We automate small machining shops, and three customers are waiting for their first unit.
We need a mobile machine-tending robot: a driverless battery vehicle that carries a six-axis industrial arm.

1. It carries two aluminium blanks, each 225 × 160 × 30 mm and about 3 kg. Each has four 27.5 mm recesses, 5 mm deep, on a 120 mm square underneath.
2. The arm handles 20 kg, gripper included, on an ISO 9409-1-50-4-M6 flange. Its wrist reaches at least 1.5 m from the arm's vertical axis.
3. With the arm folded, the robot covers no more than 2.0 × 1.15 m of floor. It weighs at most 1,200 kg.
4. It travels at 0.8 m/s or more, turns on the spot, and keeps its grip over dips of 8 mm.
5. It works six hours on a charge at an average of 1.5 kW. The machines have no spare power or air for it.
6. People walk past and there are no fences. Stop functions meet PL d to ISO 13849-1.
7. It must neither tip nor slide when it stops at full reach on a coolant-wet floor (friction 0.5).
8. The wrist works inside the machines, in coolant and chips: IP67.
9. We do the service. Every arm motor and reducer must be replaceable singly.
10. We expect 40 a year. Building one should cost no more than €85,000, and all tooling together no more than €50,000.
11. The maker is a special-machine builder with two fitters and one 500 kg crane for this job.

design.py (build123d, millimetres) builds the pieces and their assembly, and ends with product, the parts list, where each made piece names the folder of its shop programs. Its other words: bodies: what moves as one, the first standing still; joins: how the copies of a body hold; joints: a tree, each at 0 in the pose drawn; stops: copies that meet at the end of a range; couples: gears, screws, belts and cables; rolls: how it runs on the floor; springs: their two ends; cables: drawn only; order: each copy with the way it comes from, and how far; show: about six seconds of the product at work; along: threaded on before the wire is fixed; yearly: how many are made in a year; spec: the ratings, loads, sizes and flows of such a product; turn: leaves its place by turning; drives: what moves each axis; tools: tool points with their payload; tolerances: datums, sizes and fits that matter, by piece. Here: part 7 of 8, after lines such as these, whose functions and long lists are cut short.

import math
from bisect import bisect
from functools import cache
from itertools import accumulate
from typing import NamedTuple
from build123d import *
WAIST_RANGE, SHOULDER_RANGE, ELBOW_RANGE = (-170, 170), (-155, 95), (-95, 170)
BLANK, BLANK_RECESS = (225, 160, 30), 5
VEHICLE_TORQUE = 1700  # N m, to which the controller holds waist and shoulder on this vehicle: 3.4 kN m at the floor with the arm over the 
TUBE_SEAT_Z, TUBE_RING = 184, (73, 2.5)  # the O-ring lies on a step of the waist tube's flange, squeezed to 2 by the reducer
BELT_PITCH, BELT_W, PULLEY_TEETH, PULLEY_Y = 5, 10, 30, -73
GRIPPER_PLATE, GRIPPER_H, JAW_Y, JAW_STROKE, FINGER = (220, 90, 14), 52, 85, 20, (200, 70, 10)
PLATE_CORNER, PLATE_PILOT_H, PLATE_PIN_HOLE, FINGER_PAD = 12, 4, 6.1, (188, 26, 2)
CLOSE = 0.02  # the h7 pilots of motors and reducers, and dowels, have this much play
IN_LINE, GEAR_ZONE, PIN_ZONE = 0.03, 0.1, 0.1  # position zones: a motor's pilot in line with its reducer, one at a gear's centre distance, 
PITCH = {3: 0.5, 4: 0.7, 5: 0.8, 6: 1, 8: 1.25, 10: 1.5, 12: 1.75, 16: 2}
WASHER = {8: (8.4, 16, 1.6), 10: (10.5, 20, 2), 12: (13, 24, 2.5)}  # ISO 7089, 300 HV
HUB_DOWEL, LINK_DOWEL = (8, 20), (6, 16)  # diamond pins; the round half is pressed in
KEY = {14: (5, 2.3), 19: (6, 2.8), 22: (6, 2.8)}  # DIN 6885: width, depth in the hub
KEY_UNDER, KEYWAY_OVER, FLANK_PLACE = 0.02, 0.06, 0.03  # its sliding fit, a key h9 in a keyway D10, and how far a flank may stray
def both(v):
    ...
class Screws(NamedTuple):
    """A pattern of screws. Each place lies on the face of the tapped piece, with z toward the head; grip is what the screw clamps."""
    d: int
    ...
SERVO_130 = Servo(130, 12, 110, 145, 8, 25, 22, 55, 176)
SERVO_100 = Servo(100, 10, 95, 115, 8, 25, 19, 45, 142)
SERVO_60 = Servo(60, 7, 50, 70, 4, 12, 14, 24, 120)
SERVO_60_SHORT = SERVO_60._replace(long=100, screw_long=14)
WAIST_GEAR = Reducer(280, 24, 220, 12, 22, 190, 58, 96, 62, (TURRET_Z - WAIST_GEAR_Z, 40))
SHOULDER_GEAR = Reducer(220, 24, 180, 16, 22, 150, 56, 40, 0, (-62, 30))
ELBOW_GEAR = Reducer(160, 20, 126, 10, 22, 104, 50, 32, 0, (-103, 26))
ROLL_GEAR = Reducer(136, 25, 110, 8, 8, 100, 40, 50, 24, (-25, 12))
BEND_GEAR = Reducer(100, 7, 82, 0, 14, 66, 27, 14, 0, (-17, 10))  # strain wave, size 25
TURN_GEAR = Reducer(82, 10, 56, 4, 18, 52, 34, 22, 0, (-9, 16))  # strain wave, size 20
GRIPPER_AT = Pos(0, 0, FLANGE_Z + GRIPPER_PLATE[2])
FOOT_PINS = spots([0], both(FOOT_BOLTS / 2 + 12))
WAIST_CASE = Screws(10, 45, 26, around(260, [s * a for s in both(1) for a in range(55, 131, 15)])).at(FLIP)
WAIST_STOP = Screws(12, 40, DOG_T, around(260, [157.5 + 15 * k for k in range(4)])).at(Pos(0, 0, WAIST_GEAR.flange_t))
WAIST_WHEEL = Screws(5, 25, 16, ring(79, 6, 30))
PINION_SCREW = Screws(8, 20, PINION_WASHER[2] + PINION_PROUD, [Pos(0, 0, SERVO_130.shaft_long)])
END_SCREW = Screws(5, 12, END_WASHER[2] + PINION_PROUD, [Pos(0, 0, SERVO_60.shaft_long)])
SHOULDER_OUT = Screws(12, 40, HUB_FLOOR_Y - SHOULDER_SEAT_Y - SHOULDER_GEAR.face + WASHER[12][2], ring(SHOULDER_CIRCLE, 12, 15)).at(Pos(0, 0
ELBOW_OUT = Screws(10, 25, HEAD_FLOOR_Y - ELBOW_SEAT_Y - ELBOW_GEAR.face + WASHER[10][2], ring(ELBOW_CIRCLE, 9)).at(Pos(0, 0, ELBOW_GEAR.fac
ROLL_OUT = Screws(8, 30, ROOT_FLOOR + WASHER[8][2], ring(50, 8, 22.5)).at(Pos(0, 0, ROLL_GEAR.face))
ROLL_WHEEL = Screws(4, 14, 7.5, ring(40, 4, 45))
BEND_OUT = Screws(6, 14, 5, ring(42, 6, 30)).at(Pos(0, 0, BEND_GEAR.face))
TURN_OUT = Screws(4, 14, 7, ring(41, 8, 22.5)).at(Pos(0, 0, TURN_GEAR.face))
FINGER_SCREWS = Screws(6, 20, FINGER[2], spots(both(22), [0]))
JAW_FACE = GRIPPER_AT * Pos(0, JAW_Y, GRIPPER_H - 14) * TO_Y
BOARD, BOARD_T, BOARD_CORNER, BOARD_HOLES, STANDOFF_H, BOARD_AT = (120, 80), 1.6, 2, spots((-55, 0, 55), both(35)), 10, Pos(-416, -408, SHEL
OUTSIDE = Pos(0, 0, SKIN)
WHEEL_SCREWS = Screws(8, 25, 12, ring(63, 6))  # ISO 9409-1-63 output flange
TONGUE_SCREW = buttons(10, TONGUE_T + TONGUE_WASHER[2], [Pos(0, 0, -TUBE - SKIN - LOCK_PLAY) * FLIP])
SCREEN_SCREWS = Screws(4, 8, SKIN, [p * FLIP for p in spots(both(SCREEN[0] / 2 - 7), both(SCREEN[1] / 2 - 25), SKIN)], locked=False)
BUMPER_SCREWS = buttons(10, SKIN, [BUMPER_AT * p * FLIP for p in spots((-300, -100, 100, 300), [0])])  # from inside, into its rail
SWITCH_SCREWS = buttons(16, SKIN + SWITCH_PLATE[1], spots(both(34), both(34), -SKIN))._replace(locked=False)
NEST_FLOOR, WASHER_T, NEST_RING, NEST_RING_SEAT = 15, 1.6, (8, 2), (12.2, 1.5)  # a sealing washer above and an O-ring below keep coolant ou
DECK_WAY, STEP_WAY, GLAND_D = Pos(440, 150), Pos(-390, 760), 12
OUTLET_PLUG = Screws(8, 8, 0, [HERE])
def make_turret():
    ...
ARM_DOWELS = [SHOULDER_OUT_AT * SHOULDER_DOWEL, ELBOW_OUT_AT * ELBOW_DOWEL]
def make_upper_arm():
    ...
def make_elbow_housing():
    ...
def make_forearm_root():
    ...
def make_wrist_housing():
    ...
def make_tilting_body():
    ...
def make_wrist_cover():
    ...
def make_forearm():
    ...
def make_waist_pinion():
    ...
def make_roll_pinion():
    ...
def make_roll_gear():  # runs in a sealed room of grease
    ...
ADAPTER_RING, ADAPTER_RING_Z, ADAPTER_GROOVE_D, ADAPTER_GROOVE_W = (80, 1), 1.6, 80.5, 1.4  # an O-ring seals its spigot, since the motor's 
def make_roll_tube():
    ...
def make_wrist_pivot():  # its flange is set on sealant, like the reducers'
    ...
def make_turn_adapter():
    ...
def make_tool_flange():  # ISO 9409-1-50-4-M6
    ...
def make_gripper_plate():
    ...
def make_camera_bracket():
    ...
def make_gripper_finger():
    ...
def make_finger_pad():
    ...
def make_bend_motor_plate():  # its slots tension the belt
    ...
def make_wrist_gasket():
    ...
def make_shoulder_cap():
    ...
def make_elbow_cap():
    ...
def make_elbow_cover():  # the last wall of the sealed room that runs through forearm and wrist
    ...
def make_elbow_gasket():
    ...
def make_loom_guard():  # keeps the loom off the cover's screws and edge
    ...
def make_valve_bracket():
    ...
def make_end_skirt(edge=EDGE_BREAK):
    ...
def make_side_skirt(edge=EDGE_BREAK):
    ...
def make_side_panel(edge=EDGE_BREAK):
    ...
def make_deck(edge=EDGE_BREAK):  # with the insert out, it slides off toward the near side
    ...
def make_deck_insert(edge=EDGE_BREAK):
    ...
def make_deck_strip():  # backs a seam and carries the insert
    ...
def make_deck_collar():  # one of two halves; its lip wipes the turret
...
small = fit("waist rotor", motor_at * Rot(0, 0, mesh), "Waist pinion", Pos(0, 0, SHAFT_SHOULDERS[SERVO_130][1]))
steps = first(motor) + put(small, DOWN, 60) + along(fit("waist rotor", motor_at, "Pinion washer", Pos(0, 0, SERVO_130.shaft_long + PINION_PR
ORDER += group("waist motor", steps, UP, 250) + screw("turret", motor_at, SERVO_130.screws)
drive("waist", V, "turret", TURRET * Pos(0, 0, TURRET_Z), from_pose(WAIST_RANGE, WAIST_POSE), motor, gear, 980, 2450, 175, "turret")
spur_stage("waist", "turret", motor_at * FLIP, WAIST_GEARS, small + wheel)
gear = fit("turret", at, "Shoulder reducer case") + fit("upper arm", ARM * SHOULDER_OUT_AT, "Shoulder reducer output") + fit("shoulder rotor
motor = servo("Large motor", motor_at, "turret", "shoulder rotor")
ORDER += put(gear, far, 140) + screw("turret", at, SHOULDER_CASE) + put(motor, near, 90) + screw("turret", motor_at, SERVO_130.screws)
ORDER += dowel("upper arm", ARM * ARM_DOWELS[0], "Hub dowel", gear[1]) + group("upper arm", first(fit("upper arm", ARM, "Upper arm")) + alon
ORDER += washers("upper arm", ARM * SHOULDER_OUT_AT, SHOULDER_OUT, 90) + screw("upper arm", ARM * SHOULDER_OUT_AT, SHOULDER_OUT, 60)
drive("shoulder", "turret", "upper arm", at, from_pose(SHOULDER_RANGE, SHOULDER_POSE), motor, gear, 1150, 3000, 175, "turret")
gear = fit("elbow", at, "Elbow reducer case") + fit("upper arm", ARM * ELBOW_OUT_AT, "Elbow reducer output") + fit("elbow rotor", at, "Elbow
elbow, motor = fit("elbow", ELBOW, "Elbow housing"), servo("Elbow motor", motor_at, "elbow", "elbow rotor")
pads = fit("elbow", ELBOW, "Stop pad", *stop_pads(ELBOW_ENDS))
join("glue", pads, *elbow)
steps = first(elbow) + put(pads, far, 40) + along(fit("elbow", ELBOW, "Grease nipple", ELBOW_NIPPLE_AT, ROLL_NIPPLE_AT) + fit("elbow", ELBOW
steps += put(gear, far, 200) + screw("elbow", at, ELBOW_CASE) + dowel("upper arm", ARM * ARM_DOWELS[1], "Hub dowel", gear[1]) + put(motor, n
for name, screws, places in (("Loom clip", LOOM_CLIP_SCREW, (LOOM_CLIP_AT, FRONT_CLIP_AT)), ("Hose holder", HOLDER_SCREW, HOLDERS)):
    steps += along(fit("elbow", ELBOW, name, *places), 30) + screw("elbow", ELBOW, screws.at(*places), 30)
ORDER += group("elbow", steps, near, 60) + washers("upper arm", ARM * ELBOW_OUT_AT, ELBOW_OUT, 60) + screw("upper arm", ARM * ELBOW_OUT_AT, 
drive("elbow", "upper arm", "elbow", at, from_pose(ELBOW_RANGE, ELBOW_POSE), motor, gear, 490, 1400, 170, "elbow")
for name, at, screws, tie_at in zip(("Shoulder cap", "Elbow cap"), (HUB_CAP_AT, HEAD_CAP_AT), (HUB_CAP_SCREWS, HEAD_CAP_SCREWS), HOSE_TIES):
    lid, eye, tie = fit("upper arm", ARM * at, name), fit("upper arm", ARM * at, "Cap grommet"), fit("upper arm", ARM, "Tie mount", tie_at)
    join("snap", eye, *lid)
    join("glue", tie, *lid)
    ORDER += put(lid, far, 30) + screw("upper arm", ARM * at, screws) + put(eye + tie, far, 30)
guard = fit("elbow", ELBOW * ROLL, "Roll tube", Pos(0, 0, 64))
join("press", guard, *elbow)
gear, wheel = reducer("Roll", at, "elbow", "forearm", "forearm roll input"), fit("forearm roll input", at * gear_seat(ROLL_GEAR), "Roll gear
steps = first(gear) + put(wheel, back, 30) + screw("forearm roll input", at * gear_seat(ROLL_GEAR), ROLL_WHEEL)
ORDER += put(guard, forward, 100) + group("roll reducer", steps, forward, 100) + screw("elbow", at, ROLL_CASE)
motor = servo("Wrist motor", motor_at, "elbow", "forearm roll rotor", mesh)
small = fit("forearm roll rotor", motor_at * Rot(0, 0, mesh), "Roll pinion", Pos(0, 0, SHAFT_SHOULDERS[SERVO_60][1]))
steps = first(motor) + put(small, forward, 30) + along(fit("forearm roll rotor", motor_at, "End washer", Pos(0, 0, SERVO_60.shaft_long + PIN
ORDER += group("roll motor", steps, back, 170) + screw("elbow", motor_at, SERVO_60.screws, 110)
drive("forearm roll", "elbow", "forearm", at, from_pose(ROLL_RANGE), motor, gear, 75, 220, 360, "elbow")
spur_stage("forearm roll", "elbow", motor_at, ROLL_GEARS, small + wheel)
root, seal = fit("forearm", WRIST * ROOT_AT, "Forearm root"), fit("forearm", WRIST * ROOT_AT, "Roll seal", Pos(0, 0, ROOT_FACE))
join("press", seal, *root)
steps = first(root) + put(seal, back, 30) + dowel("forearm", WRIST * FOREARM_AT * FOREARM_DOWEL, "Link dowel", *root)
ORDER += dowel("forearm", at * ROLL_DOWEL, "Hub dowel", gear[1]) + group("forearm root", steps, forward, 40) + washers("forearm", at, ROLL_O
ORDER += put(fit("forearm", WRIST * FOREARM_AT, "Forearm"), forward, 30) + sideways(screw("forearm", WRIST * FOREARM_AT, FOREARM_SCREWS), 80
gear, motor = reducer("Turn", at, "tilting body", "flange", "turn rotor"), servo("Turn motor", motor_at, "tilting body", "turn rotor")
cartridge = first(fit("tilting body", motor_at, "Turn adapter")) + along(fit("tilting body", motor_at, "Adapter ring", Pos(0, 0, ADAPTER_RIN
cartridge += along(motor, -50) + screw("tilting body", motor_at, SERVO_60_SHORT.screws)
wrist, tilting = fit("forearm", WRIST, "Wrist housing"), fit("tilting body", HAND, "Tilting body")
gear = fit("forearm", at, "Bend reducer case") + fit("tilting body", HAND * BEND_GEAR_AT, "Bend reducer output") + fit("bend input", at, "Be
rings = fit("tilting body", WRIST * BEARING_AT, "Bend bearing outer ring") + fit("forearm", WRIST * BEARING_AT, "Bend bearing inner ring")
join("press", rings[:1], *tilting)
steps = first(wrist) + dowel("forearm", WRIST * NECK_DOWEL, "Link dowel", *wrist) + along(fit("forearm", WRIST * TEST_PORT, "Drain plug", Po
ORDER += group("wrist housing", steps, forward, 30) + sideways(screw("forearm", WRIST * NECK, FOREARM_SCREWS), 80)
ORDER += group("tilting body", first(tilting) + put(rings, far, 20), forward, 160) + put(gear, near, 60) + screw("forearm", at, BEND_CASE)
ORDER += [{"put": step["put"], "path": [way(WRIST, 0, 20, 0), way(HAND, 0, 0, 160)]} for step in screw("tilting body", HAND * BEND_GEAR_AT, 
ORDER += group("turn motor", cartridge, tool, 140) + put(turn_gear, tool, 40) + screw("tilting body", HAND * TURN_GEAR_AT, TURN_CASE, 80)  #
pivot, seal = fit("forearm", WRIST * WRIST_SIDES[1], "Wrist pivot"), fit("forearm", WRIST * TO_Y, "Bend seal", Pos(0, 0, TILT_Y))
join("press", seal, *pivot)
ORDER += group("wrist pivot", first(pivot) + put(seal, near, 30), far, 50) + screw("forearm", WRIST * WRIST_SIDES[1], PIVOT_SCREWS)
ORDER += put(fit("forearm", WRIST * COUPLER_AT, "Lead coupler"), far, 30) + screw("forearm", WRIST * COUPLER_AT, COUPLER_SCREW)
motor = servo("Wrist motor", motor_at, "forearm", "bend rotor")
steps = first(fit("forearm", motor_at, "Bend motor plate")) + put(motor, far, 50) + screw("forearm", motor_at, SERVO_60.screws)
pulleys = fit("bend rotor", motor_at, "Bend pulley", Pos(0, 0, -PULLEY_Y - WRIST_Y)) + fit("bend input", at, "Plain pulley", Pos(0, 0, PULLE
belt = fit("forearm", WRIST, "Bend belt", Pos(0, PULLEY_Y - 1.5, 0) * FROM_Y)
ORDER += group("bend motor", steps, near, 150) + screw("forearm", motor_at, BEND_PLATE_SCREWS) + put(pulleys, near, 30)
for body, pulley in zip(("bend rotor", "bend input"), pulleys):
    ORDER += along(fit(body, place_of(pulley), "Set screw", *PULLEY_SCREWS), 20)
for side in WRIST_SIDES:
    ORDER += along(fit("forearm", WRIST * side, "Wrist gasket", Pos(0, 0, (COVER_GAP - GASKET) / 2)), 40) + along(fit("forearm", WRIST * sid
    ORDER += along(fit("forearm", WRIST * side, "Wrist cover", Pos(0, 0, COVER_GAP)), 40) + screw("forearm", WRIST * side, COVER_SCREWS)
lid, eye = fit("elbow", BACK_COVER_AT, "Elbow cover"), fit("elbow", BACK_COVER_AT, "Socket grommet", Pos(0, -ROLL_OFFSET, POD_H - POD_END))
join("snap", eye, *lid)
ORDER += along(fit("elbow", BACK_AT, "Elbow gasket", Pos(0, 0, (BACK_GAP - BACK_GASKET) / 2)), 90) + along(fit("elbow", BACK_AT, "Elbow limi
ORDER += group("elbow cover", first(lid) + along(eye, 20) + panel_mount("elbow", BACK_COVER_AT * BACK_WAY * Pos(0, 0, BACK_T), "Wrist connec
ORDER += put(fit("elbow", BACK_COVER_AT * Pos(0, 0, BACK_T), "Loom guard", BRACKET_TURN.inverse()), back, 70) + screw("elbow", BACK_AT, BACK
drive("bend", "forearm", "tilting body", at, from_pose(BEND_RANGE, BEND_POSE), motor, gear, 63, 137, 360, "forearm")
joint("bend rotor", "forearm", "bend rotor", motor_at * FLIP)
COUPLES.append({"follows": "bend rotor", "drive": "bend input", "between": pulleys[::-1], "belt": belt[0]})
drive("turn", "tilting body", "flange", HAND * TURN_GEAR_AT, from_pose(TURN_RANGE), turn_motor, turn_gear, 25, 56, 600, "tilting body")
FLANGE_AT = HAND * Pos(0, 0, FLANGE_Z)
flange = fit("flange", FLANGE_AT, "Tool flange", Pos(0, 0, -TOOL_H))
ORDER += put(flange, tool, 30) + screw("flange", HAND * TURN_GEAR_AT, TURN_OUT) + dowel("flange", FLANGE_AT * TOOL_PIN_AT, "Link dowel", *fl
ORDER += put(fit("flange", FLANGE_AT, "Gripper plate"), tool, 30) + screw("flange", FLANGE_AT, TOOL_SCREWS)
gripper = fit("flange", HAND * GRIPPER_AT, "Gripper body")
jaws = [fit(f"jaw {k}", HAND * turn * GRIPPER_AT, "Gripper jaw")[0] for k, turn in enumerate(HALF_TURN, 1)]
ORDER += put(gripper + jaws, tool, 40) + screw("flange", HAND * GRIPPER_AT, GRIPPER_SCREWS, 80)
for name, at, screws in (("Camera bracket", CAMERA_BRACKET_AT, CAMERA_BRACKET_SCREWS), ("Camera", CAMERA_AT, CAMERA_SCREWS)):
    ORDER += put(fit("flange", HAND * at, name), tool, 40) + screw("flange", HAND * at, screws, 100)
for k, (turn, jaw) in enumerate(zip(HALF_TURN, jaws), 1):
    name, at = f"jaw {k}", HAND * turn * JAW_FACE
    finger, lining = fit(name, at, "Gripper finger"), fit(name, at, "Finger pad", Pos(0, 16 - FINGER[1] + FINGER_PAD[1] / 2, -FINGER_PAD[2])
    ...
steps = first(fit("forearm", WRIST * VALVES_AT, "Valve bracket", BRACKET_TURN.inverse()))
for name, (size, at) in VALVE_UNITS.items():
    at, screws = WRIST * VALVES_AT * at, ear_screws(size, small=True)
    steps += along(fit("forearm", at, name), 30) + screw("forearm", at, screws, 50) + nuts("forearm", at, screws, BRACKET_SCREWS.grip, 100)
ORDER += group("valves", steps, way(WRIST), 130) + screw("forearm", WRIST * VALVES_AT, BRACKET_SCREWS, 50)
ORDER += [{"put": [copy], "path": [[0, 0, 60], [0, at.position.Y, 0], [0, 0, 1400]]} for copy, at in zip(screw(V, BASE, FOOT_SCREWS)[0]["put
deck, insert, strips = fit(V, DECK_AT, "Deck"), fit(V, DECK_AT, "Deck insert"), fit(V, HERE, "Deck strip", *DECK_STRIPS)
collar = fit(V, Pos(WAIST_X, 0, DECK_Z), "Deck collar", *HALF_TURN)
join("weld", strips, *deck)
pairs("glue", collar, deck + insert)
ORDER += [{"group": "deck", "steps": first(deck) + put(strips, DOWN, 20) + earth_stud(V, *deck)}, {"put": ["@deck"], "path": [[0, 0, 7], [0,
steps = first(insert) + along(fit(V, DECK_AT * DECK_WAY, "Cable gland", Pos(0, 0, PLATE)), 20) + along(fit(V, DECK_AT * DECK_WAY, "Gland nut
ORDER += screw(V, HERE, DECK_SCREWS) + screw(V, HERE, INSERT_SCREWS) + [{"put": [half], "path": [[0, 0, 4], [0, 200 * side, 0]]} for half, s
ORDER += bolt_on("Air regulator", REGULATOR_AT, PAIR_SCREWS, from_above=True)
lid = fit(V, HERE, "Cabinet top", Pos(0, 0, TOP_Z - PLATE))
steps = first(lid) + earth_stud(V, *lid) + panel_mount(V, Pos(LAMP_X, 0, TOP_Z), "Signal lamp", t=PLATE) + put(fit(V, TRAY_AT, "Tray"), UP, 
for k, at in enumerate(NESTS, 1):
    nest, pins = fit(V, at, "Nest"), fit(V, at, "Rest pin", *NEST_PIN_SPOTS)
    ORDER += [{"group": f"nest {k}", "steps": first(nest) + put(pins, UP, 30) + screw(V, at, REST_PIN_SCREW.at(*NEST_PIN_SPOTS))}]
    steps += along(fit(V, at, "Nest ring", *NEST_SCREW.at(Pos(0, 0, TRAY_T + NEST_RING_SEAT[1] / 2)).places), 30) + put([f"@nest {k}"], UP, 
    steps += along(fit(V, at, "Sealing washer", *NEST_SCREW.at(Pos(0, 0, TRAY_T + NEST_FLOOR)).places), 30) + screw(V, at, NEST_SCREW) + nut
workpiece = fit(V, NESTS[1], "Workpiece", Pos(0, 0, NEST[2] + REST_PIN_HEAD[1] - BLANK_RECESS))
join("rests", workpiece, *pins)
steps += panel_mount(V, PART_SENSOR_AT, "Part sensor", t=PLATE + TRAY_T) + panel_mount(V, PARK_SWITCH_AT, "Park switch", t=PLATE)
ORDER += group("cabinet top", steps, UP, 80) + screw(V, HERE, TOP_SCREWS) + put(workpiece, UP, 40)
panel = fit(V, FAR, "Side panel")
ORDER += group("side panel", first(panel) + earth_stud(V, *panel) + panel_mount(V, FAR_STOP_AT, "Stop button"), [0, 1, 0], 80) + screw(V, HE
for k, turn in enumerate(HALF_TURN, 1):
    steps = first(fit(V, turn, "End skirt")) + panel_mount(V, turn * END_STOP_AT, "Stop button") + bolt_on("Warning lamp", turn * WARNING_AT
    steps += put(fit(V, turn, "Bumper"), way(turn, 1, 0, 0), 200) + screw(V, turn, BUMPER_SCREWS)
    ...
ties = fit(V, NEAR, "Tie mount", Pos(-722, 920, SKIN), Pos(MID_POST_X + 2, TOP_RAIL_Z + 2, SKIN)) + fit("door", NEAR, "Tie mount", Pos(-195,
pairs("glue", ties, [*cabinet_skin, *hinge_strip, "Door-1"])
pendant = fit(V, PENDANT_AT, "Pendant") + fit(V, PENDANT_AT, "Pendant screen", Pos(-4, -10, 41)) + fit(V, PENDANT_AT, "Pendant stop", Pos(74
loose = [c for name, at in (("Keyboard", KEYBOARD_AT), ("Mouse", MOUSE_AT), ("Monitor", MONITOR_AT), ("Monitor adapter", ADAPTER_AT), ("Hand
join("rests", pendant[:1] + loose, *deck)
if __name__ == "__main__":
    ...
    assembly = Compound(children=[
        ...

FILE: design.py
        *[at * make_turret() for at in AT["Turret"]],  # Turret
        *[at * make_waist_seal() for at in AT["Waist seal"]],  # Waist seal
        *[at * make_grease_nipple() for at in AT["Grease nipple"]],  # Grease nipple
        *[at * make_drain_plug() for at in AT["Drain plug"]],  # Drain plug
        *[at * make_loom_bush() for at in AT["Loom bush"]],  # Loom bush
        *[at * make_stop_pad() for at in AT["Stop pad"]],  # Stop pad
        *[at * make_cable_seal() for at in AT["Cable seal"]],  # Cable seal
        *[at * make_screw("ISO4762", 10, 45) for at in AT["Cap screw M10x45, thread lock"]],  # Cap screw M10x45, thread lock
        *[at * make_large_motor() for at in AT["Large motor"]],  # Large motor
        *[at * make_large_motor_rotor() for at in AT["Large motor rotor"]],  # Large motor rotor
        *[at * make_waist_pinion() for at in AT["Waist pinion"]],  # Waist pinion
        *[at * make_pinion_washer() for at in AT["Pinion washer"]],  # Pinion washer
        *[at * make_shoulder_reducer_case() for at in AT["Shoulder reducer case"]],  # Shoulder reducer case
        *[at * make_shoulder_reducer_output() for at in AT["Shoulder reducer output"]],  # Shoulder reducer output
        *[at * make_shoulder_reducer_input() for at in AT["Shoulder reducer input"]],  # Shoulder reducer input
        *[at * make_screw("ISO4762", 10, 40) for at in AT["Cap screw M10x40, thread lock"]],  # Cap screw M10x40, thread lock
        *[at * make_hub_dowel() for at in AT["Hub dowel"]],  # Hub dowel
        *[at * make_upper_arm() for at in AT["Upper arm"]],  # Upper arm
        *[at * make_outlet_plug() for at in AT["Outlet plug"]],  # Outlet plug
        *[at * make_washer_m12() for at in AT["Washer M12"]],  # Washer M12
        *[at * make_elbow_reducer_case() for at in AT["Elbow reducer case"]],  # Elbow reducer case
        *[at * make_elbow_reducer_output() for at in AT["Elbow reducer output"]],  # Elbow reducer output
        *[at * make_elbow_reducer_input() for at in AT["Elbow reducer input"]],  # Elbow reducer input
        *[at * make_elbow_housing() for at in AT["Elbow housing"]],  # Elbow housing
        *[at * make_elbow_motor() for at in AT["Elbow motor"]],  # Elbow motor
        *[at * make_elbow_motor_rotor() for at in AT["Elbow motor rotor"]],  # Elbow motor rotor
        *[at * make_screw("ISO4762", 8, 35) for at in AT["Cap screw M8x35, thread lock"]],  # Cap screw M8x35, thread lock
        *[at * make_loom_clip() for at in AT["Loom clip"]],  # Loom clip
        *[at * make_screw("ISO4762", 6, 14) for at in AT["Cap screw M6x14, thread lock"]],  # Cap screw M6x14, thread lock
        *[at * make_hose_holder() for at in AT["Hose holder"]],  # Hose holder
        *[at * make_washer_m10() for at in AT["Washer M10"]],  # Washer M10
        *[at * make_shoulder_cap() for at in AT["Shoulder cap"]],  # Shoulder cap
        *[at * make_cap_grommet() for at in AT["Cap grommet"]],  # Cap grommet
        *[at * make_tie_mount() for at in AT["Tie mount"]],  # Tie mount
        *[at * make_screw("ISO7380", 5, 10) for at in AT["Button screw M5x10, thread lock"]],  # Button screw M5x10, thread lock
        *[at * make_elbow_cap() for at in AT["Elbow cap"]],  # Elbow cap
        *[at * make_roll_tube() for at in AT["Roll tube"]],  # Roll tube
        *[at * make_roll_reducer_case() for at in AT["Roll reducer case"]],  # Roll reducer case
        *[at * make_roll_reducer_output() for at in AT["Roll reducer output"]],  # Roll reducer output
        *[at * make_roll_reducer_input() for at in AT["Roll reducer input"]],  # Roll reducer input
        *[at * make_roll_gear() for at in AT["Roll gear"]],  # Roll gear
        *[at * make_screw("ISO4762", 5, 35) for at in AT["Cap screw M5x35, thread lock"]],  # Cap screw M5x35, thread lock
        *[at * make_wrist_motor() for at in AT["Wrist motor"]],  # Wrist motor
        *[at * make_wrist_motor_rotor() for at in AT["Wrist motor rotor"]],  # Wrist motor rotor
        *[at * make_roll_pinion() for at in AT["Roll pinion"]],  # Roll pinion
        *[at * make_end_washer() for at in AT["End washer"]],  # End washer
        *[at * make_screw("ISO4762", 4, 12) for at in AT["Cap screw M4x12, thread lock"]],  # Cap screw M4x12, thread lock
        *[at * make_forearm_root() for at in AT["Forearm root"]],  # Forearm root
        *[at * make_roll_seal() for at in AT["Roll seal"]],  # Roll seal
        *[at * make_link_dowel() for at in AT["Link dowel"]],  # Link dowel
        *[at * make_washer_m8() for at in AT["Washer M8"]],  # Washer M8
        *[at * make_forearm() for at in AT["Forearm"]],  # Forearm
        *[at * make_screw("ISO4762", 5, 20) for at in AT["Cap screw M5x20, thread lock"]],  # Cap screw M5x20, thread lock
        *[at * make_turn_reducer_case() for at in AT["Turn reducer case"]],  # Turn reducer case
        *[at * make_turn_reducer_output() for at in AT["Turn reducer output"]],  # Turn reducer output
        *[at * make_turn_reducer_input() for at in AT["Turn reducer input"]],  # Turn reducer input
        *[at * make_turn_motor() for at in AT["Turn motor"]],  # Turn motor
        *[at * make_turn_motor_rotor() for at in AT["Turn motor rotor"]],  # Turn motor rotor

        *[at * make_turn_adapter() for at in AT["Turn adapter"]],  # Turn adapter
        *[at * make_adapter_ring() for at in AT["Adapter ring"]],  # Adapter ring
        *[at * make_wrist_housing() for at in AT["Wrist housing"]],  # Wrist housing
        *[at * make_tilting_body() for at in AT["Tilting body"]],  # Tilting body
        *[at * make_bend_reducer_case() for at in AT["Bend reducer case"]],  # Bend reducer case
        *[at * make_bend_reducer_output() for at in AT["Bend reducer output"]],  # Bend reducer output
        *[at * make_bend_reducer_input() for at in AT["Bend reducer input"]],  # Bend reducer input
        *[at * make_bend_bearing_outer_ring() for at in AT["Bend bearing outer ring"]],  # Bend bearing outer ring
        *[at * make_bend_bearing_inner_ring() for at in AT["Bend bearing inner ring"]],  # Bend bearing inner ring
        *[at * make_screw("ISO4762", 4, 35) for at in AT["Cap screw M4x35, thread lock"]],  # Cap screw M4x35, thread lock
        *[at * make_wrist_pivot() for at in AT["Wrist pivot"]],  # Wrist pivot
        *[at * make_bend_seal() for at in AT["Bend seal"]],  # Bend seal
        *[at * make_lead_coupler() for at in AT["Lead coupler"]],  # Lead coupler
        *[at * make_bend_motor_plate() for at in AT["Bend motor plate"]],  # Bend motor plate
        *[at * make_bend_pulley() for at in AT["Bend pulley"]],  # Bend pulley
        *[at * make_plain_pulley() for at in AT["Plain pulley"]],  # Plain pulley
        *[at * make_bend_belt() for at in AT["Bend belt"]],  # Bend belt
        *[at * make_set_screw() for at in AT["Set screw"]],  # Set screw
        *[at * make_wrist_gasket() for at in AT["Wrist gasket"]],  # Wrist gasket
        *[at * make_gasket_limiter() for at in AT["Gasket limiter"]],  # Gasket limiter
        *[at * make_wrist_cover() for at in AT["Wrist cover"]],  # Wrist cover
        *[at * make_elbow_cover() for at in AT["Elbow cover"]],  # Elbow cover
        *[at * make_socket_grommet() for at in AT["Socket grommet"]],  # Socket grommet
        *[at * make_elbow_gasket() for at in AT["Elbow gasket"]],  # Elbow gasket
        *[at * make_elbow_limiter() for at in AT["Elbow limiter"]],  # Elbow limiter
        *[at * make_wrist_connector() for at in AT["Wrist connector"]],  # Wrist connector
        *[at * make_loom_guard() for at in AT["Loom guard"]],  # Loom guard
        *[at * make_screw("ISO4762", 4, 16) for at in AT["Cap screw M4x16, thread lock"]],  # Cap screw M4x16, thread lock
        *[at * make_tool_flange() for at in AT["Tool flange"]],  # Tool flange
        *[at * make_gripper_plate() for at in AT["Gripper plate"]],  # Gripper plate
        *[at * make_gripper_body() for at in AT["Gripper body"]],  # Gripper body
        *[at * make_gripper_jaw() for at in AT["Gripper jaw"]],  # Gripper jaw
        *[at * make_screw("ISO4762", 6, 20) for at in AT["Cap screw M6x20, thread lock"]],  # Cap screw M6x20, thread lock
        *[at * make_camera_bracket() for at in AT["Camera bracket"]],  # Camera bracket
        *[at * make_camera() for at in AT["Camera"]],  # Camera
        *[at * make_gripper_finger() for at in AT["Gripper finger"]],  # Gripper finger
        *[at * make_finger_pad() for at in AT["Finger pad"]],  # Finger pad
        *[at * make_park_tag() for at in AT["Park tag"]],  # Park tag
        *[at * make_valve_bracket() for at in AT["Valve bracket"]],  # Valve bracket
        *[at * make_valve_island() for at in AT["Valve island"]],  # Valve island
        *[at * make_screw("ISO4762", 4, 12) for at in AT["Cap screw M4x12"]],  # Cap screw M4x12
        *[at * make_nut_m4() for at in AT["Nut M4"]],  # Nut M4
        *[at * make_pressure_switch() for at in AT["Pressure switch"]],  # Pressure switch
        *[at * make_tool_regulator() for at in AT["Tool regulator"]],  # Tool regulator
        *[at * make_tool_io_box() for at in AT["Tool I/O box"]],  # Tool I/O box
        *[at * make_screw("ISO4762", 16, 50) for at in AT["Cap screw M16x50, thread lock"]],  # Cap screw M16x50, thread lock
        *[at * make_deck() for at in AT["Deck"]],  # Deck
        *[at * make_deck_insert() for at in AT["Deck insert"]],  # Deck insert
        *[at * make_deck_strip() for at in AT["Deck strip"]],  # Deck strip
        *[at * make_deck_collar() for at in AT["Deck collar"]],  # Deck collar
        *[at * make_cable_gland() for at in AT["Cable gland"]],  # Cable gland
        *[at * make_gland_nut() for at in AT["Gland nut"]],  # Gland nut
        *[at * make_air_regulator() for at in AT["Air regulator"]],  # Air regulator
        *[at * make_cabinet_top() for at in AT["Cabinet top"]],  # Cabinet top
        *[at * make_signal_lamp() for at in AT["Signal lamp"]],  # Signal lamp
        *[at * make_tray() for at in AT["Tray"]],  # Tray
        *[at * make_nest() for at in AT["Nest"]],  # Nest
        *[at * make_rest_pin() for at in AT["Rest pin"]],  # Rest pin
        *[at * make_screw("ISO4762", 5, 25) for at in AT["Cap screw M5x25"]],  # Cap screw M5x25
        *[at * make_nest_ring() for at in AT["Nest ring"]],  # Nest ring
        *[at * make_sealing_washer() for at in AT["Sealing washer"]],  # Sealing washer
        *[at * make_screw("ISO4762", 6, 30) for at in AT["Cap screw M6x30"]],  # Cap screw M6x30
        *[at * make_nut_m6() for at in AT["Nut M6"]],  # Nut M6
        *[at * make_workpiece() for at in AT["Workpiece"]],  # Workpiece
        *[at * make_part_sensor() for at in AT["Part sensor"]],  # Part sensor
        *[at * make_park_switch() for at in AT["Park switch"]],  # Park switch
        *[at * make_side_panel() for at in AT["Side panel"]],  # Side panel
        *[at * make_screw("ISO7380", 5, 8) for at in AT["Button screw M5x8, thread lock"]],  # Button screw M5x8, thread lock
        *[at * make_end_skirt() for at in AT["End skirt"]],  # End skirt
        *[at * make_warning_lamp() for at in AT["Warning lamp"]],  # Warning lamp
        *[at * make_bumper() for at in AT["Bumper"]],  # Bumper
        *[at * make_side_skirt() for at in AT["Side skirt"]],  # Side skirt
        *[at * make_skirt_grip() for at in AT["Skirt grip"]],  # Skirt grip
        *[at * make_pendant() for at in AT["Pendant"]],  # Pendant
        *[at * make_pendant_screen() for at in AT["Pendant screen"]],  # Pendant screen
        *[at * make_pendant_stop() for at in AT["Pendant stop"]],  # Pendant stop
        *[at * make_keyboard() for at in AT["Keyboard"]],  # Keyboard
        *[at * make_mouse() for at in AT["Mouse"]],  # Mouse
        *[at * make_monitor() for at in AT["Monitor"]],  # Monitor
        *[at * make_monitor_adapter() for at in AT["Monitor adapter"]],  # Monitor adapter
        *[at * make_hand_scanner() for at in AT["Hand scanner"]],  # Hand scanner
    ])


# ================================================================ product
def made(material, finish, *names):
    return {name: {"folder": name.lower().replace(" ", "_"), "material": material, "finish": finish} for name in names}


def threads(*patterns, d=None):
    """The tapped holes of a bought piece."""
    return [{"male": False, "d": s.d, "pitch": PITCH[s.d], "from": point(p), "to": point(p, 0, 0, -(d or s.thread))} for s in patterns for p in s.places]


def stud(d, long, pitch=None, male=True):
    return [{"male": male, "d": d, "pitch": pitch or PITCH[d], "from": [0, 0, 0], "to": [0, 0, -long]}]


def bought(what, material, finish, **parts):
    """A bought unit: each of its pieces with its grams, or with (grams, further entries)."""
    return {name.replace("_", " "): {"bought": what, "material": material, "finish": finish, "grams": part[0], **part[1]}
            for name, part in ((n, p if isinstance(p, tuple) else (p, {})) for n, p in parts.items())}


def bored(seat, **more):
    return {"at": point(seat.at, 0, 0, seat.top - 2), "d": seat.size, "size": "H7", **more}


def pilots(seats, *placed, datum=None, more=()):
    """The bored seats that centre a reducer, a motor or a bearing are H7. placed: (seat, zone) for a motor's pilot; datum: the reducer's seat, which it is placed from."""
    features = [bored(s) for s in seats if s.mouth is not None and not any(s is other for other, _ in placed)] + [bored(s, position=zone) for s, zone in placed]
    datums = {"datums": [point(datum.at, datum.size / 2 + 2, 0, datum.mouth), point(datum.at, datum.size / 2, 0, datum.mouth - 2)]} if datum else {}
    return {"general": "ISO 2768-mK", **datums, "features": [*features, *more]}


def foot_holes(d, z, zone):
    return [{"at": point(at, 0, 0, z), "d": d, "size": "H7", "position": zone} for at in FOOT_PINS]


def flanks(shaft, fit, z):
    """Both sides of a key or a keyway, at a height; fit is what it has over the nominal width."""
    wide, deep = KEY[shaft]
    return {"features": [{"at": point(Pos(shaft / 2 + deep / 2, y, z)), "place": FLANK_PLACE} for y in both((wide + fit) / 2)]}


MOTORS = {"Large motor": SERVO_130, "Elbow motor": SERVO_100, "Wrist motor": SERVO_60, "Turn motor": SERVO_60_SHORT}
KEYED_INPUTS = {"Shoulder": (SHOULDER_GEAR, SERVO_130), "Elbow": (ELBOW_GEAR, SERVO_100), "Turn": (TURN_GEAR, SERVO_60_SHORT)}
KEY_FITS = {**{f"{name} rotor": flanks(motor.shaft, -KEY_UNDER, 0.75 * motor.shaft_long) for name, motor in MOTORS.items()},
            **{f"{name} reducer input": flanks(motor.shaft, KEYWAY_OVER, gear.input_z[0] + 10) for name, (gear, motor) in KEYED_INPUTS.items()},
            **{name: flanks(SERVO_60.shaft, KEYWAY_OVER, BELT_W) for name in ("Bend pulley", "Plain pulley")},
            "Bend reducer input": flanks(BEND_GEAR.input, -KEY_UNDER, BEND_GEAR.input_z[0] + 6)}
ARM_PIN_HOLES = [{"at": point(at, 0, 0, HUB_DOWEL[1] / 4), "d": HUB_DOWEL[0] + CLOSE, "size": "H7", "position": PIN_ZONE} for at in ARM_DOWELS]
WHITE, YELLOW, BLACK, STEEL = "#eeeae0 paint", "#f0a818 paint", "black paint", "ground steel"
M22 = {"threads": stud(22, 16, 1)}
SHAFT = {"finish": STEEL, "material": "steel"}
PULLEY_THREADS = {"threads": threads(Screws(4, SET_SCREW_LONG, 0, [p * Pos(0, 0, 3) for p in PULLEY_SCREWS]), d=SET_SCREW_LONG + 3)}
PIECES = {
    **made("mild steel S235", WHITE, "Floor plate", "Side rail", "Cross member", "Scanner plate", "Castor plate", "Long rib", "Cross rib", "Arm plate", "Tall post", "Short post", "Door post", "End door post",
           "Frame rail", "Panel rail", "Short rail", "Cross rail", "End rail", "Shelf", "Tow lug", "Deck strip"),
    **made("steel DC01", WHITE, "Cabinet skin", "Near corner skin", "Far corner skin", "Step wall", "Door", "Screen pan", "Hatch", "End door", "Deck", "Cabinet top",
           "Side panel", "End skirt", "Side skirt", "Deck insert"),
    **made("steel DC01", BLACK, "Hinge strip"),
    **made("mild steel S235", "zinc steel", "Seat plate", "Retaining bar", "Connector plate", "Bend motor plate"),
    **made("structural steel S355", "zinc steel", "Stop dog"),
    **made("mild steel S235", BLACK, "Camera bracket"),
    **made("steel C45", "chrome", "Guide post"),
    **made("steel C45", "blackened steel", "Waist tube", "Roll tube", "Wrist pivot", "Tool flange"),
    **made("spring steel", "blackened steel", "Seat spring"),
    **made("ductile iron", YELLOW, "Base", "Turret"),
    **made("aluminium A356", YELLOW, "Upper arm", "Elbow housing", "Forearm root", "Wrist housing", "Tilting body", "Wrist cover"),
    **made("aluminium 6061-T6", YELLOW, "Forearm"),
    **made("aluminium 5052-H32", YELLOW, "Shoulder cap", "Elbow cap"),
    **made("PA12", YELLOW, "Elbow cover"),
    **made("case-hardening steel 16MnCr5", STEEL, "Waist gear", "Waist pinion", "Roll gear", "Roll pinion"),
    **made("aluminium 6061-T6", "aluminium", "Seat block", "Turn adapter"),
    **made("aluminium 6061-T6", BLACK, "Gripper plate"),
    **made("aluminium 6061-T6", "#48484c paint", "Gripper finger"),
    **made("stainless steel 304", "stainless steel", "Tray", "Valve bracket", "Loom guard"),
    **made("acetal (POM)", "#f4f2e6 plastic", "Nest", "Rest pin", "Battery runner"),
    **made("rubber NBR", "black rubber", "Wrist gasket", "Deck collar", "Finger pad"),
    **made("foam", "black rubber", "Elbow gasket"),
    **made("FR4", "green plastic", "Relay board"),
    **{name: {"bought": f"{kind} M{d}x{long}", "finish": "blackened steel" if kind == "ISO4762" else "stainless steel"} for name, (kind, d, long) in SCREW_KINDS.items()},
    **{f"Nut M{d}": {"bought": f"ISO10511 M{d}", "finish": "stainless steel"} for d in (4, 5, 6)},
    **{name: {"bought": "ORING {}x{}".format(*size), "material": "rubber NBR", "finish": "black rubber"} for name, size in (("Tube ring", TUBE_RING), ("Adapter ring", ADAPTER_RING), ("Nest ring", NEST_RING))},
    **{f"Washer M{d}": {"bought": f"ISO7089 M{d}", "finish": "zinc steel"} for d in WASHER},
    "Set screw": {"bought": f"ISO4026 M4x{SET_SCREW_LONG}", "finish": "blackened steel"},
    **bought("heavy hardened washer DIN 6340, 10.5 x 28 x 4", "steel", "blackened steel", Large_washer=16),
    **bought("sealing washer M6, 6 x 12, stainless with bonded NBR", "stainless steel", "stainless steel", Sealing_washer=1),
    **bought("AC servo motor 3 kW, 9.55 N m, 3000 rpm rated, 5000 top, 130 flange, with shaft seal, 24 V brake 16 N m and 17-bit multi-turn absolute encoder", "steel", BLACK,
             Large_motor=8600, Large_motor_rotor=(2600, {**SHAFT, "threads": threads(PINION_SCREW)})),
    **bought("AC servo motor 1.5 kW, 4.8 N m, 3000 rpm rated, 5000 top, 100 flange, with shaft seal, 24 V brake 8 N m and 17-bit multi-turn absolute encoder", "steel", BLACK, Elbow_motor=4400, Elbow_motor_rotor=(1300, SHAFT)),
    **bought("AC servo motor 400 W, 1.27 N m, 3000 rpm rated, 5000 top, 60 flange, keyed shaft tapped M5, with shaft seal, 24 V brake 1.5 N m, 17-bit multi-turn absolute encoder and keyed hybrid plug", "steel", BLACK,
             Wrist_motor=1200, Wrist_motor_rotor=(400, {**SHAFT, "threads": threads(END_SCREW)})),
    **bought("AC servo motor 200 W, 0.64 N m, 3000 rpm rated, 5000 top, 60 flange, with shaft seal, 24 V brake 1.5 N m, 17-bit multi-turn absolute encoder and a highly flexible flying lead of 0.7 m from an angled outlet", "steel", BLACK,
             Turn_motor=900, Turn_motor_rotor=(330, SHAFT)),
    **bought("hollow cycloidal reducer, 36.75 to 1, 980 N m, with angular contact bearings and seals", "steel", "blackened steel", Waist_reducer_case=(8500, {"threads": threads(WAIST_CASE, WAIST_STOP, d=WAIST_GEAR.flange_t)}),
             Waist_reducer_output=9500, Waist_reducer_input=(2400, {"threads": threads(WAIST_WHEEL.at(gear_seat(WAIST_GEAR)))})),
    **bought("cycloidal reducer, 141 to 1, 1225 N m, with angular contact bearings and seals", "steel", "blackened steel", Shoulder_reducer_case=5400,
             Shoulder_reducer_output=(7800, {"threads": threads(SHOULDER_OUT)}), Shoulder_reducer_input=700),

    **bought("cycloidal reducer, 121 to 1, 490 N m, with angular contact bearings and seals", "steel", "blackened steel", Elbow_reducer_case=2600,
             Elbow_reducer_output=(3400, {"threads": threads(ELBOW_OUT)}), Elbow_reducer_input=650),
    **bought("hollow cycloidal reducer, 43 to 1, 120 N m, with angular contact bearings for 690 N m of tilt (1370 at a stop) and seals", "steel", "blackened steel", Roll_reducer_case=(1700, {"finish": YELLOW}),
             Roll_reducer_output=(2100, {"threads": threads(ROLL_OUT)}), Roll_reducer_input=(420, {"threads": threads(ROLL_WHEEL.at(gear_seat(ROLL_GEAR)))})),
    **bought("strain wave reducer, flat unit 25, 80 to 1, 63 N m, with crossed roller bearing and seals", "steel", "blackened steel", Bend_reducer_case=480,
             Bend_reducer_output=(600, {"threads": threads(BEND_OUT)}), Bend_reducer_input=36),
    **bought("strain wave reducer, unit 20, 50 to 1, 25 N m, with crossed roller bearing and seals", "steel", "blackened steel", Turn_reducer_case=420,
             Turn_reducer_output=(480, {"threads": threads(TURN_OUT)}), Turn_reducer_input=60),
    **bought("timing pulley HTD 5M, 30 teeth, 10 mm belt, bore 14 H7, keyway, two M4 holes, flanged", "aluminium 6061", "aluminium", Bend_pulley=(55, PULLEY_THREADS)),
    **bought("timing pulley HTD 5M, 30 teeth, 10 mm belt, bore 14 H7, keyway, two M4 holes, plain", "aluminium 6061", "aluminium", Plain_pulley=(52, PULLEY_THREADS)),
    **bought("timing belt HTD 5M, 10 wide, endless, 450 long, 90 teeth", "rubber", "black rubber", Bend_belt=(16, {"flexible": True})),
    **bought("thin section bearing 50 x 65 x 7, sealed, radial, 6.1 kN", "bearing steel", STEEL, Bend_bearing_outer_ring=27, Bend_bearing_inner_ring=24),
    **bought("rotary shaft seal 55 x 72 x 8, type A", "rubber NBR", "black rubber", Waist_seal=20),
    **bought("rotary shaft seal 22 x 35 x 7, type A", "rubber NBR", "black rubber", Roll_seal=6),
    **bought("V-ring V-65A, axial shaft seal for 63 to 68 mm, free bore 58, fitted 6 to 8 wide", "rubber NBR", "black rubber", Bend_seal=6),
    **bought("polyurethane buffer tube 25 x 33 x 22, 90 Shore A", "polyurethane", "#6b3a1a plastic", Stop_buffer=10),
    **bought("polyurethane buffer pad 32 x 22 x 12, 90 Shore A", "polyurethane", "#6b3a1a plastic", Stop_pad=10),
    **bought("unhardened parallel pin with internal thread ISO 8733, 25 x 90", "steel", STEEL, Stop_pin=300),
    **bought("hardened diamond locating pin, 8 x 20", "steel", STEEL, Hub_dowel=8),
    **bought("split rubber cable bush for a 44 hole, ribbed", "rubber", "black rubber", Loom_bush=11),
    **bought("slit multi-cable sealing insert for a 62 hole, ten cables of 6 to 13 mm, IP54", "rubber NBR", "black rubber", Cable_seal=30),
    **bought("screw-on cable holder with strap, for a 28 mm loom, M6", "PA6", "black plastic", Loom_clip=7),
    **bought("screw-on hose guide on a stalk, 16 mm eye, M5", "PA6", "#dcd8cc plastic", Hose_holder=4),
    **bought("keyed in-line hybrid coupler for motor, brake and encoder, 5 A, with holder", "PA6", "black plastic", Lead_coupler=25),
    **bought("compression limiter 4.5 x 7 x 1.6", "stainless steel", "stainless steel", Gasket_limiter=0.3),
    **bought("compression limiter 4.5 x 7 x 2", "stainless steel", "stainless steel", Elbow_limiter=0.4),
    **bought("grease nipple DIN 71412 A, M6", "steel", "zinc steel", Grease_nipple=(4, {"threads": stud(6, 6)})),
    **bought("screw plug M6 with seal", "steel", "zinc steel", Drain_plug=(3, {"threads": stud(6, 6)})),
    **bought("hexagon socket screw plug M8 x 8, with sealing thread lock", "steel", "zinc steel", Outlet_plug=(2.5, {"threads": stud(OUTLET_PLUG.d, OUTLET_PLUG.length)})),
    **bought("shaft end washer 8.4 x 28 x 4", "steel", "blackened steel", Pinion_washer=17),
    **bought("shaft end washer 5.3 x 20 x 2.5", "steel", "blackened steel", End_washer=6),
    **bought("sealing grommet for a 22 hole in 6 mm, for 16 mm", "rubber NBR", "black rubber", Socket_grommet=3),
    **bought("keyed hybrid bulkhead connector M22 with panel seal, IP67, 19 contacts 5 A, with a plug on each side, the inner one 16 mm", "brass", "zinc steel", Wrist_connector=(95, M22)),
    **bought("hardened dowel pin ISO 8734, 12 x 40", "steel", STEEL, Foot_dowel=35),
    **bought("hardened diamond locating pin, 12 x 40, head d8", "steel", STEEL, Foot_diamond_pin=29),
    **bought("hardened diamond locating pin, 6 x 16", "steel", STEEL, Link_dowel=3.5),
    **bought("rubber grommet for a 50 hole in 3 mm", "rubber", "black rubber", Cap_grommet=7),
    **bought("rubber membrane grommet for a 50 hole in 2 mm", "rubber", "black rubber", Wall_grommet=9),
    **bought("rubber grommet for a 50 hole in 8 mm", "rubber", "black rubber", Floor_grommet=10),
    **bought("cable gland M12 x 1.5 with O-ring, IP68, for 3 to 6.5 mm", "brass", "zinc steel", Cable_gland=(14, {"threads": stud(GLAND_D, 8, 1.5)})),
    **bought("gland lock nut M12 x 1.5", "brass", "zinc steel", Gland_nut=(2, {"threads": stud(GLAND_D, 3, 1.5, male=False)})),
    **bought("keyed heavy-duty connector, size 24 B, modular: 12 contacts 40 A, 36 contacts 10 A and earth; bulkhead housing with hood", "aluminium", "dark grey paint", Base_connector=750),
    **bought("keyed heavy-duty connector, size 10 B, 42 signal contacts; bulkhead housing with hood", "aluminium", "dark grey paint", Signal_connector=380),
    **bought("encoder backup battery box with lead, 3.6 V lithium", "ABS", "black plastic", Encoder_cells=70),
    **bought("pneumatic parallel gripper, two cylinders bore 40, stroke 20 a jaw, 6 bar, with position switches", "aluminium", BLACK, Gripper_body=950,
             Gripper_jaw=(330, {"threads": threads(FINGER_SCREWS.at(JAW_FACE).seen_from(GRIPPER_AT), d=16)})),
    **bought("smart camera with ring light, 24 V 8 W", "aluminium", BLACK, Camera=260),
    **bought("valve island, bistable 5/2 solenoid valves, with inlet check valve and silencers, 24 V 6 W", "aluminium", "#d8dadc plastic", Valve_island=520),
    **bought("digital pressure switch, 24 V 1 W", "ABS", "white plastic", Pressure_switch=70),
    **bought("miniature pressure regulator, 0 to 7 bar", "aluminium", "aluminium", Tool_regulator=110),
    "Tool I/O box": {"bought": "fieldbus I/O box, six M8 sockets, 24 V 2 A", "material": "PBT", "finish": "#27374d plastic", "grams": 160},
    **bought("wheel drive: servo motor 48 V 1 kW, 3.2 N m, with brake 4 N m, encoder and planetary gearbox 30 to 1", "steel", BLACK, Drive_case=9100, Drive_rotor=(1400, SHAFT),
             Drive_output=(1800, {**SHAFT, "threads": threads(WHEEL_SCREWS.at(Pos(0, 0, WHEEL_FACE)))})),
    **bought("flanged drive wheel 250 x 70, polyurethane on cast iron, 1200 kg", "cast iron", "dark grey paint", Wheel_hub=5200, Wheel_tyre=(1050, {"material": "polyurethane", "finish": "#b5502a rubber"})),
    **bought("flanged bush 20 x 24 x 30, bronze with a PTFE lining, runs dry", "bronze", "bronze", Guide_bush=50),
    **bought("heavy swivel castor, 125 x 50 polyurethane, 500 kg", "steel", "zinc steel", Castor_top=950, Castor_fork=1250, Castor_wheel=(1900, {"material": "polyurethane", "finish": "#b5502a rubber"})),
    **bought("levelling jack: electric linear actuator with motor 48 V 200 W, 6 kN, stroke 50, self-locking screw, with end switches and a hexagon for winding by hand", "steel", BLACK, Jack_case=3600, Jack_ram=(2100, SHAFT)),
    **bought("ribbed anti-slip machine pad 100 x 5, oil-proof, 80 Shore A", "rubber NBR", "black rubber", Jack_pad=48),
    **bought("jack controller 48 V, four outputs 8 A, CAN, with safe signal for feet up and feet down", "aluminium", "black anodised aluminium", Jack_controller=700),
    **bought("safety laser scanner, 275 degrees, switched fields, safe inputs and Ethernet data output, 24 V 7 W", "aluminium", "#e6c200 paint", Scanner=700, Scanner_window=(120, {"material": "PC", "finish": "black plastic"})),
    **bought("lithium iron phosphate battery 48 V 250 Ah, 300 A, 600 A for 10 s, with protection, thermistors, CAN and touch-proof plugs", "steel", "dark grey paint", Battery=131000),
    **bought("spacer sleeve 8.4 x 14 x 12", "steel", "zinc steel", Battery_sleeve=9),
    **bought("inverter 48 V to 230 V, 10 kW, 20 kW surge, with output breaker, residual current device and shrouded terminals", "aluminium", "aluminium", Inverter=20000),
    **bought("power box 48 V, shrouded: branch fuses, precharge, charge and compressor relays, two contactors 200 A with mirror contacts", "steel", "grey paint", Power_box=4500),
    **bought("earth terminal bar, three M8 studs", "brass", "brass", Earth_bar=300),
    **bought("welded earth stud M6 with contact flange and nut", "steel", "copper", Earth_stud=8),
    **bought("DC converter 48 V to 24 V, 600 W, with fused outputs", "aluminium", "aluminium", Converter=1400),
    **bought("servo driver 48 V 25 A, 75 A peak, with safe torque off, safe speed output, brake output and brake release input", "aluminium", "black anodised aluminium", Wheel_driver=900),
    **bought(f"robot controller 230 V with six servo stages, torque limits (waist and shoulder locked at {VEHICLE_TORQUE} N m), axis limits (elbow kept above {ELBOW_RANGE[0] + 10} degrees), two-channel safe stop and torque off, brake outputs, braking resistor and fans", "steel", "grey paint", Arm_controller=38000),
    **bought("fanless industrial PC with wireless link, 24 V 60 W", "aluminium", "aluminium", Industrial_PC=2600),
    **bought("safety controller, PL e, with pulsed two-channel inputs, safe outputs, contactor feedback, reset input and Ethernet, 24 V 10 W", "PA6", "#e6c200 plastic", Safety_controller=650),
    **bought("oil-free air compressor 48 V 300 W, 8 bar, with pressure switch", "aluminium", "grey paint", Compressor=5500),
    **bought("air receiver 1.5 litres, 10 bar, with relief valve and drain", "steel", "blue paint", Air_receiver=2400),
    **bought("air service unit: shut-off valve, filter and regulator with gauge", "aluminium", BLACK, Air_regulator=750),
    **bought("hexagon standoff M3 x 10, male and female", "brass", "brass", Standoff=(2, {"threads": [*stud(3, 6), {"male": False, "d": 3, "pitch": 0.5, "from": [0, 0, STANDOFF_H], "to": [0, 0, STANDOFF_H - 7]}]})),
    **bought("touchscreen 12 inch, 24 V 15 W", "ABS", "black plastic", Touchscreen=(1500, {"threads": threads(SCREEN_SCREWS.seen_from(OUTSIDE), d=7.5)}), Touchscreen_glass=(160, {"material": "glass", "finish": "#2f6c96 plastic"})),
    **bought("emergency stop button 22 mm, twist release, 2 NC", "PA6", "red plastic", Stop_button=(60, M22)),
    **bought("push button 22 mm, 1 NO", "PA6", "green plastic", Start_button=(30, M22)),
    **bought("selector switch 22 mm, two positions", "PA6", "black plastic", Selector=(35, M22)),
    **bought("key selector switch 22 mm, two positions, two channels, with two keys", "PA6", "black plastic", Key_selector=(70, M22)),
    **bought("key switch 22 mm, 2 NO, the key held while it is on", "PA6", "black plastic", Brake_release=(60, M22)),
    **bought("charging socket 22 mm with cap, two poles, 60 V 30 A, touch-proof", "PA6", "black plastic", Service_socket=(45, M22)),
    **bought("coded RFID safety switch M22 with panel seal, PL e, two safe outputs, on within 12 mm, IP67, 24 V 1 W", "PBT", "black plastic", Park_switch=(45, M22)),
    **bought("coded RFID tag 26 x 18 x 10 for a safety switch", "PBT", "black plastic", Park_tag=6),
    **bought("main switch-disconnector 60 V DC, three poles 400 A, with main fuse 355 A and shrouded terminals, for panel mounting", "PA6", "grey plastic", Main_switch=(3200, {"threads": threads(SWITCH_SCREWS)})),
    **bought("rotary handle for a main switch, 88 square, IP65, takes three padlocks when off", "PA6", "red plastic", Main_switch_handle=110),
    **bought("diode module 100 V 30 A on its heat sink, with fuse 30 A and shrouded terminals", "aluminium", "black anodised aluminium", Wake_diode=300),
    **bought("dome signal lamp 22 mm, green LED 24 V 1 W", "PC", "#8ff0b8 plastic", Signal_lamp=(35, M22)),
    **bought("keyed pendant socket 22 mm with angled plug, 19 pins", "brass", "black plastic", Pendant_socket=(70, M22)),
    **bought("panel nut M22 x 1", "brass", "zinc steel", Panel_nut=(7, {"threads": stud(22, 4, 1, male=False)})),
    **bought("surface hinge 50 x 48, die-cast zinc", "zinc", BLACK, Hinge_fixed_leaf=42, Hinge_moving_leaf=32),
    **bought("quarter-turn cabinet lock with wing and key cylinder, M22", "zinc", BLACK, Lock_housing=(40, M22), Lock_plug=(45, {"threads": threads(TONGUE_SCREW.at(Pos(0, 0, -2.9)), d=9.9)})),
    **bought("lock tongue 45 mm, 8 square", "steel", "zinc steel", Lock_tongue=21),
    **bought("large washer ISO 7093, 5.3 x 15 x 1.2", "steel", "zinc steel", Tongue_washer=1.5),
    **bought("safety bumper, foam on a rail, 45 deep, made to length with two corners; switches within 8 mm, 25 mm overtravel", "rubber", "dark grey rubber", Bumper=(1300, {"threads": threads(BUMPER_SCREWS)})),
    **bought("snap-in recessed grip for a 52 x 20 hole in 2 mm", "PA6", "black plastic", Skirt_grip=5),
    **bought("self-adhesive sealing strip 13 x 2, cut to 488", "rubber EPDM", "black rubber", Door_seal=9),
    **{name: {"bought": f"self-adhesive hollow-section door gasket 8 x 14, oil-proof, joined to a frame of {wide} x {high - low}", "material": "rubber NBR", "finish": "black rubber", "grams": round(0.13 * (wide + high - low))}
       for name, (_, wide, low, high) in OPENINGS.items()},
    **bought("warning light bar, red LED 24 V 3 W", "PC", "#c0504d plastic", Warning_lamp=120),
    **bought("charging contact plate, two poles, 48 V 100 A", "copper", "copper", Charging_contacts=450),
    **bought("docking sensor on a stalk, 24 V 2 W", "aluminium", BLACK, Corner_sensor=260),
    **bought("photoelectric part sensor M22 with panel seal, IP67, 24 V 1 W", "stainless steel", "stainless steel", Part_sensor=(60, M22)),
    **bought("adhesive cable tie mount 32 x 32", "PA6", "black plastic", Tie_mount=4),
    **bought("teach pendant with enabling switch and stop button, 24 V 12 W", "ABS", "black plastic", Pendant=1200, Pendant_screen=(70, {"material": "glass", "finish": "#55648a plastic"}), Pendant_stop=(20, {"finish": "red plastic"})),
    **bought("wireless keyboard", "ABS", "#2c2c30 plastic", Keyboard=380),
    **bought("wireless mouse", "ABS", "black plastic", Mouse=70),
    **bought("monitor 15.6 inch on its stand, 12 V 15 W", "ABS", "#2c2c30 plastic", Monitor=1700),
    **bought("monitor supply 24 V to 12 V, 24 W", "ABS", "black plastic", Monitor_adapter=120),
    **bought("cordless hand code scanner", "ABS", "black plastic", Hand_scanner=170),
    **bought("aluminium blank 225 x 160 x 30", "aluminium", "#e4dcdc paint", Workpiece=(2880, {"prop": True})),
}

PARKED = {"waist": -29.1, "shoulder": 17.7, "elbow": -31.6, "bend": 13.9, "turn": -25.1}  # folded over the cabinet, with the tag 8 above the park switch
OVER_NEST = {"waist": -18.57, "shoulder": -12.65, "elbow": -3.95, "bend": 16.6, "turn": -14.57}
GRIP = JAW_Y - FINGER_PAD[2] - BLANK[1] / 2

product = {
    "name": "Mobile machine-tending robot with a six-axis industrial arm",
    "yearly": 40,
    "pieces": PIECES,
    "bodies": BODIES,
    "joins": JOINS,
    "joints": JOINTS,  # the ranges are the arm's own; zones in its controller keep it off the vehicle
    "stops": STOPS,
    "couples": COUPLES,
    "springs": SPRINGS,
    "drives": DRIVES,
    "tools": [{"on": "Tool flange-1", "at": point(FLANGE_AT), "payload_kg": 20}],
    "rolls": {"along": [1, 0, 0], "wheels": [["left wheel", "Wheel tyre-1"], ["right wheel", "Wheel tyre-2"], *[[f"castor {k} roll", f"Castor wheel-{k}"] for k in range(1, 5)]]},
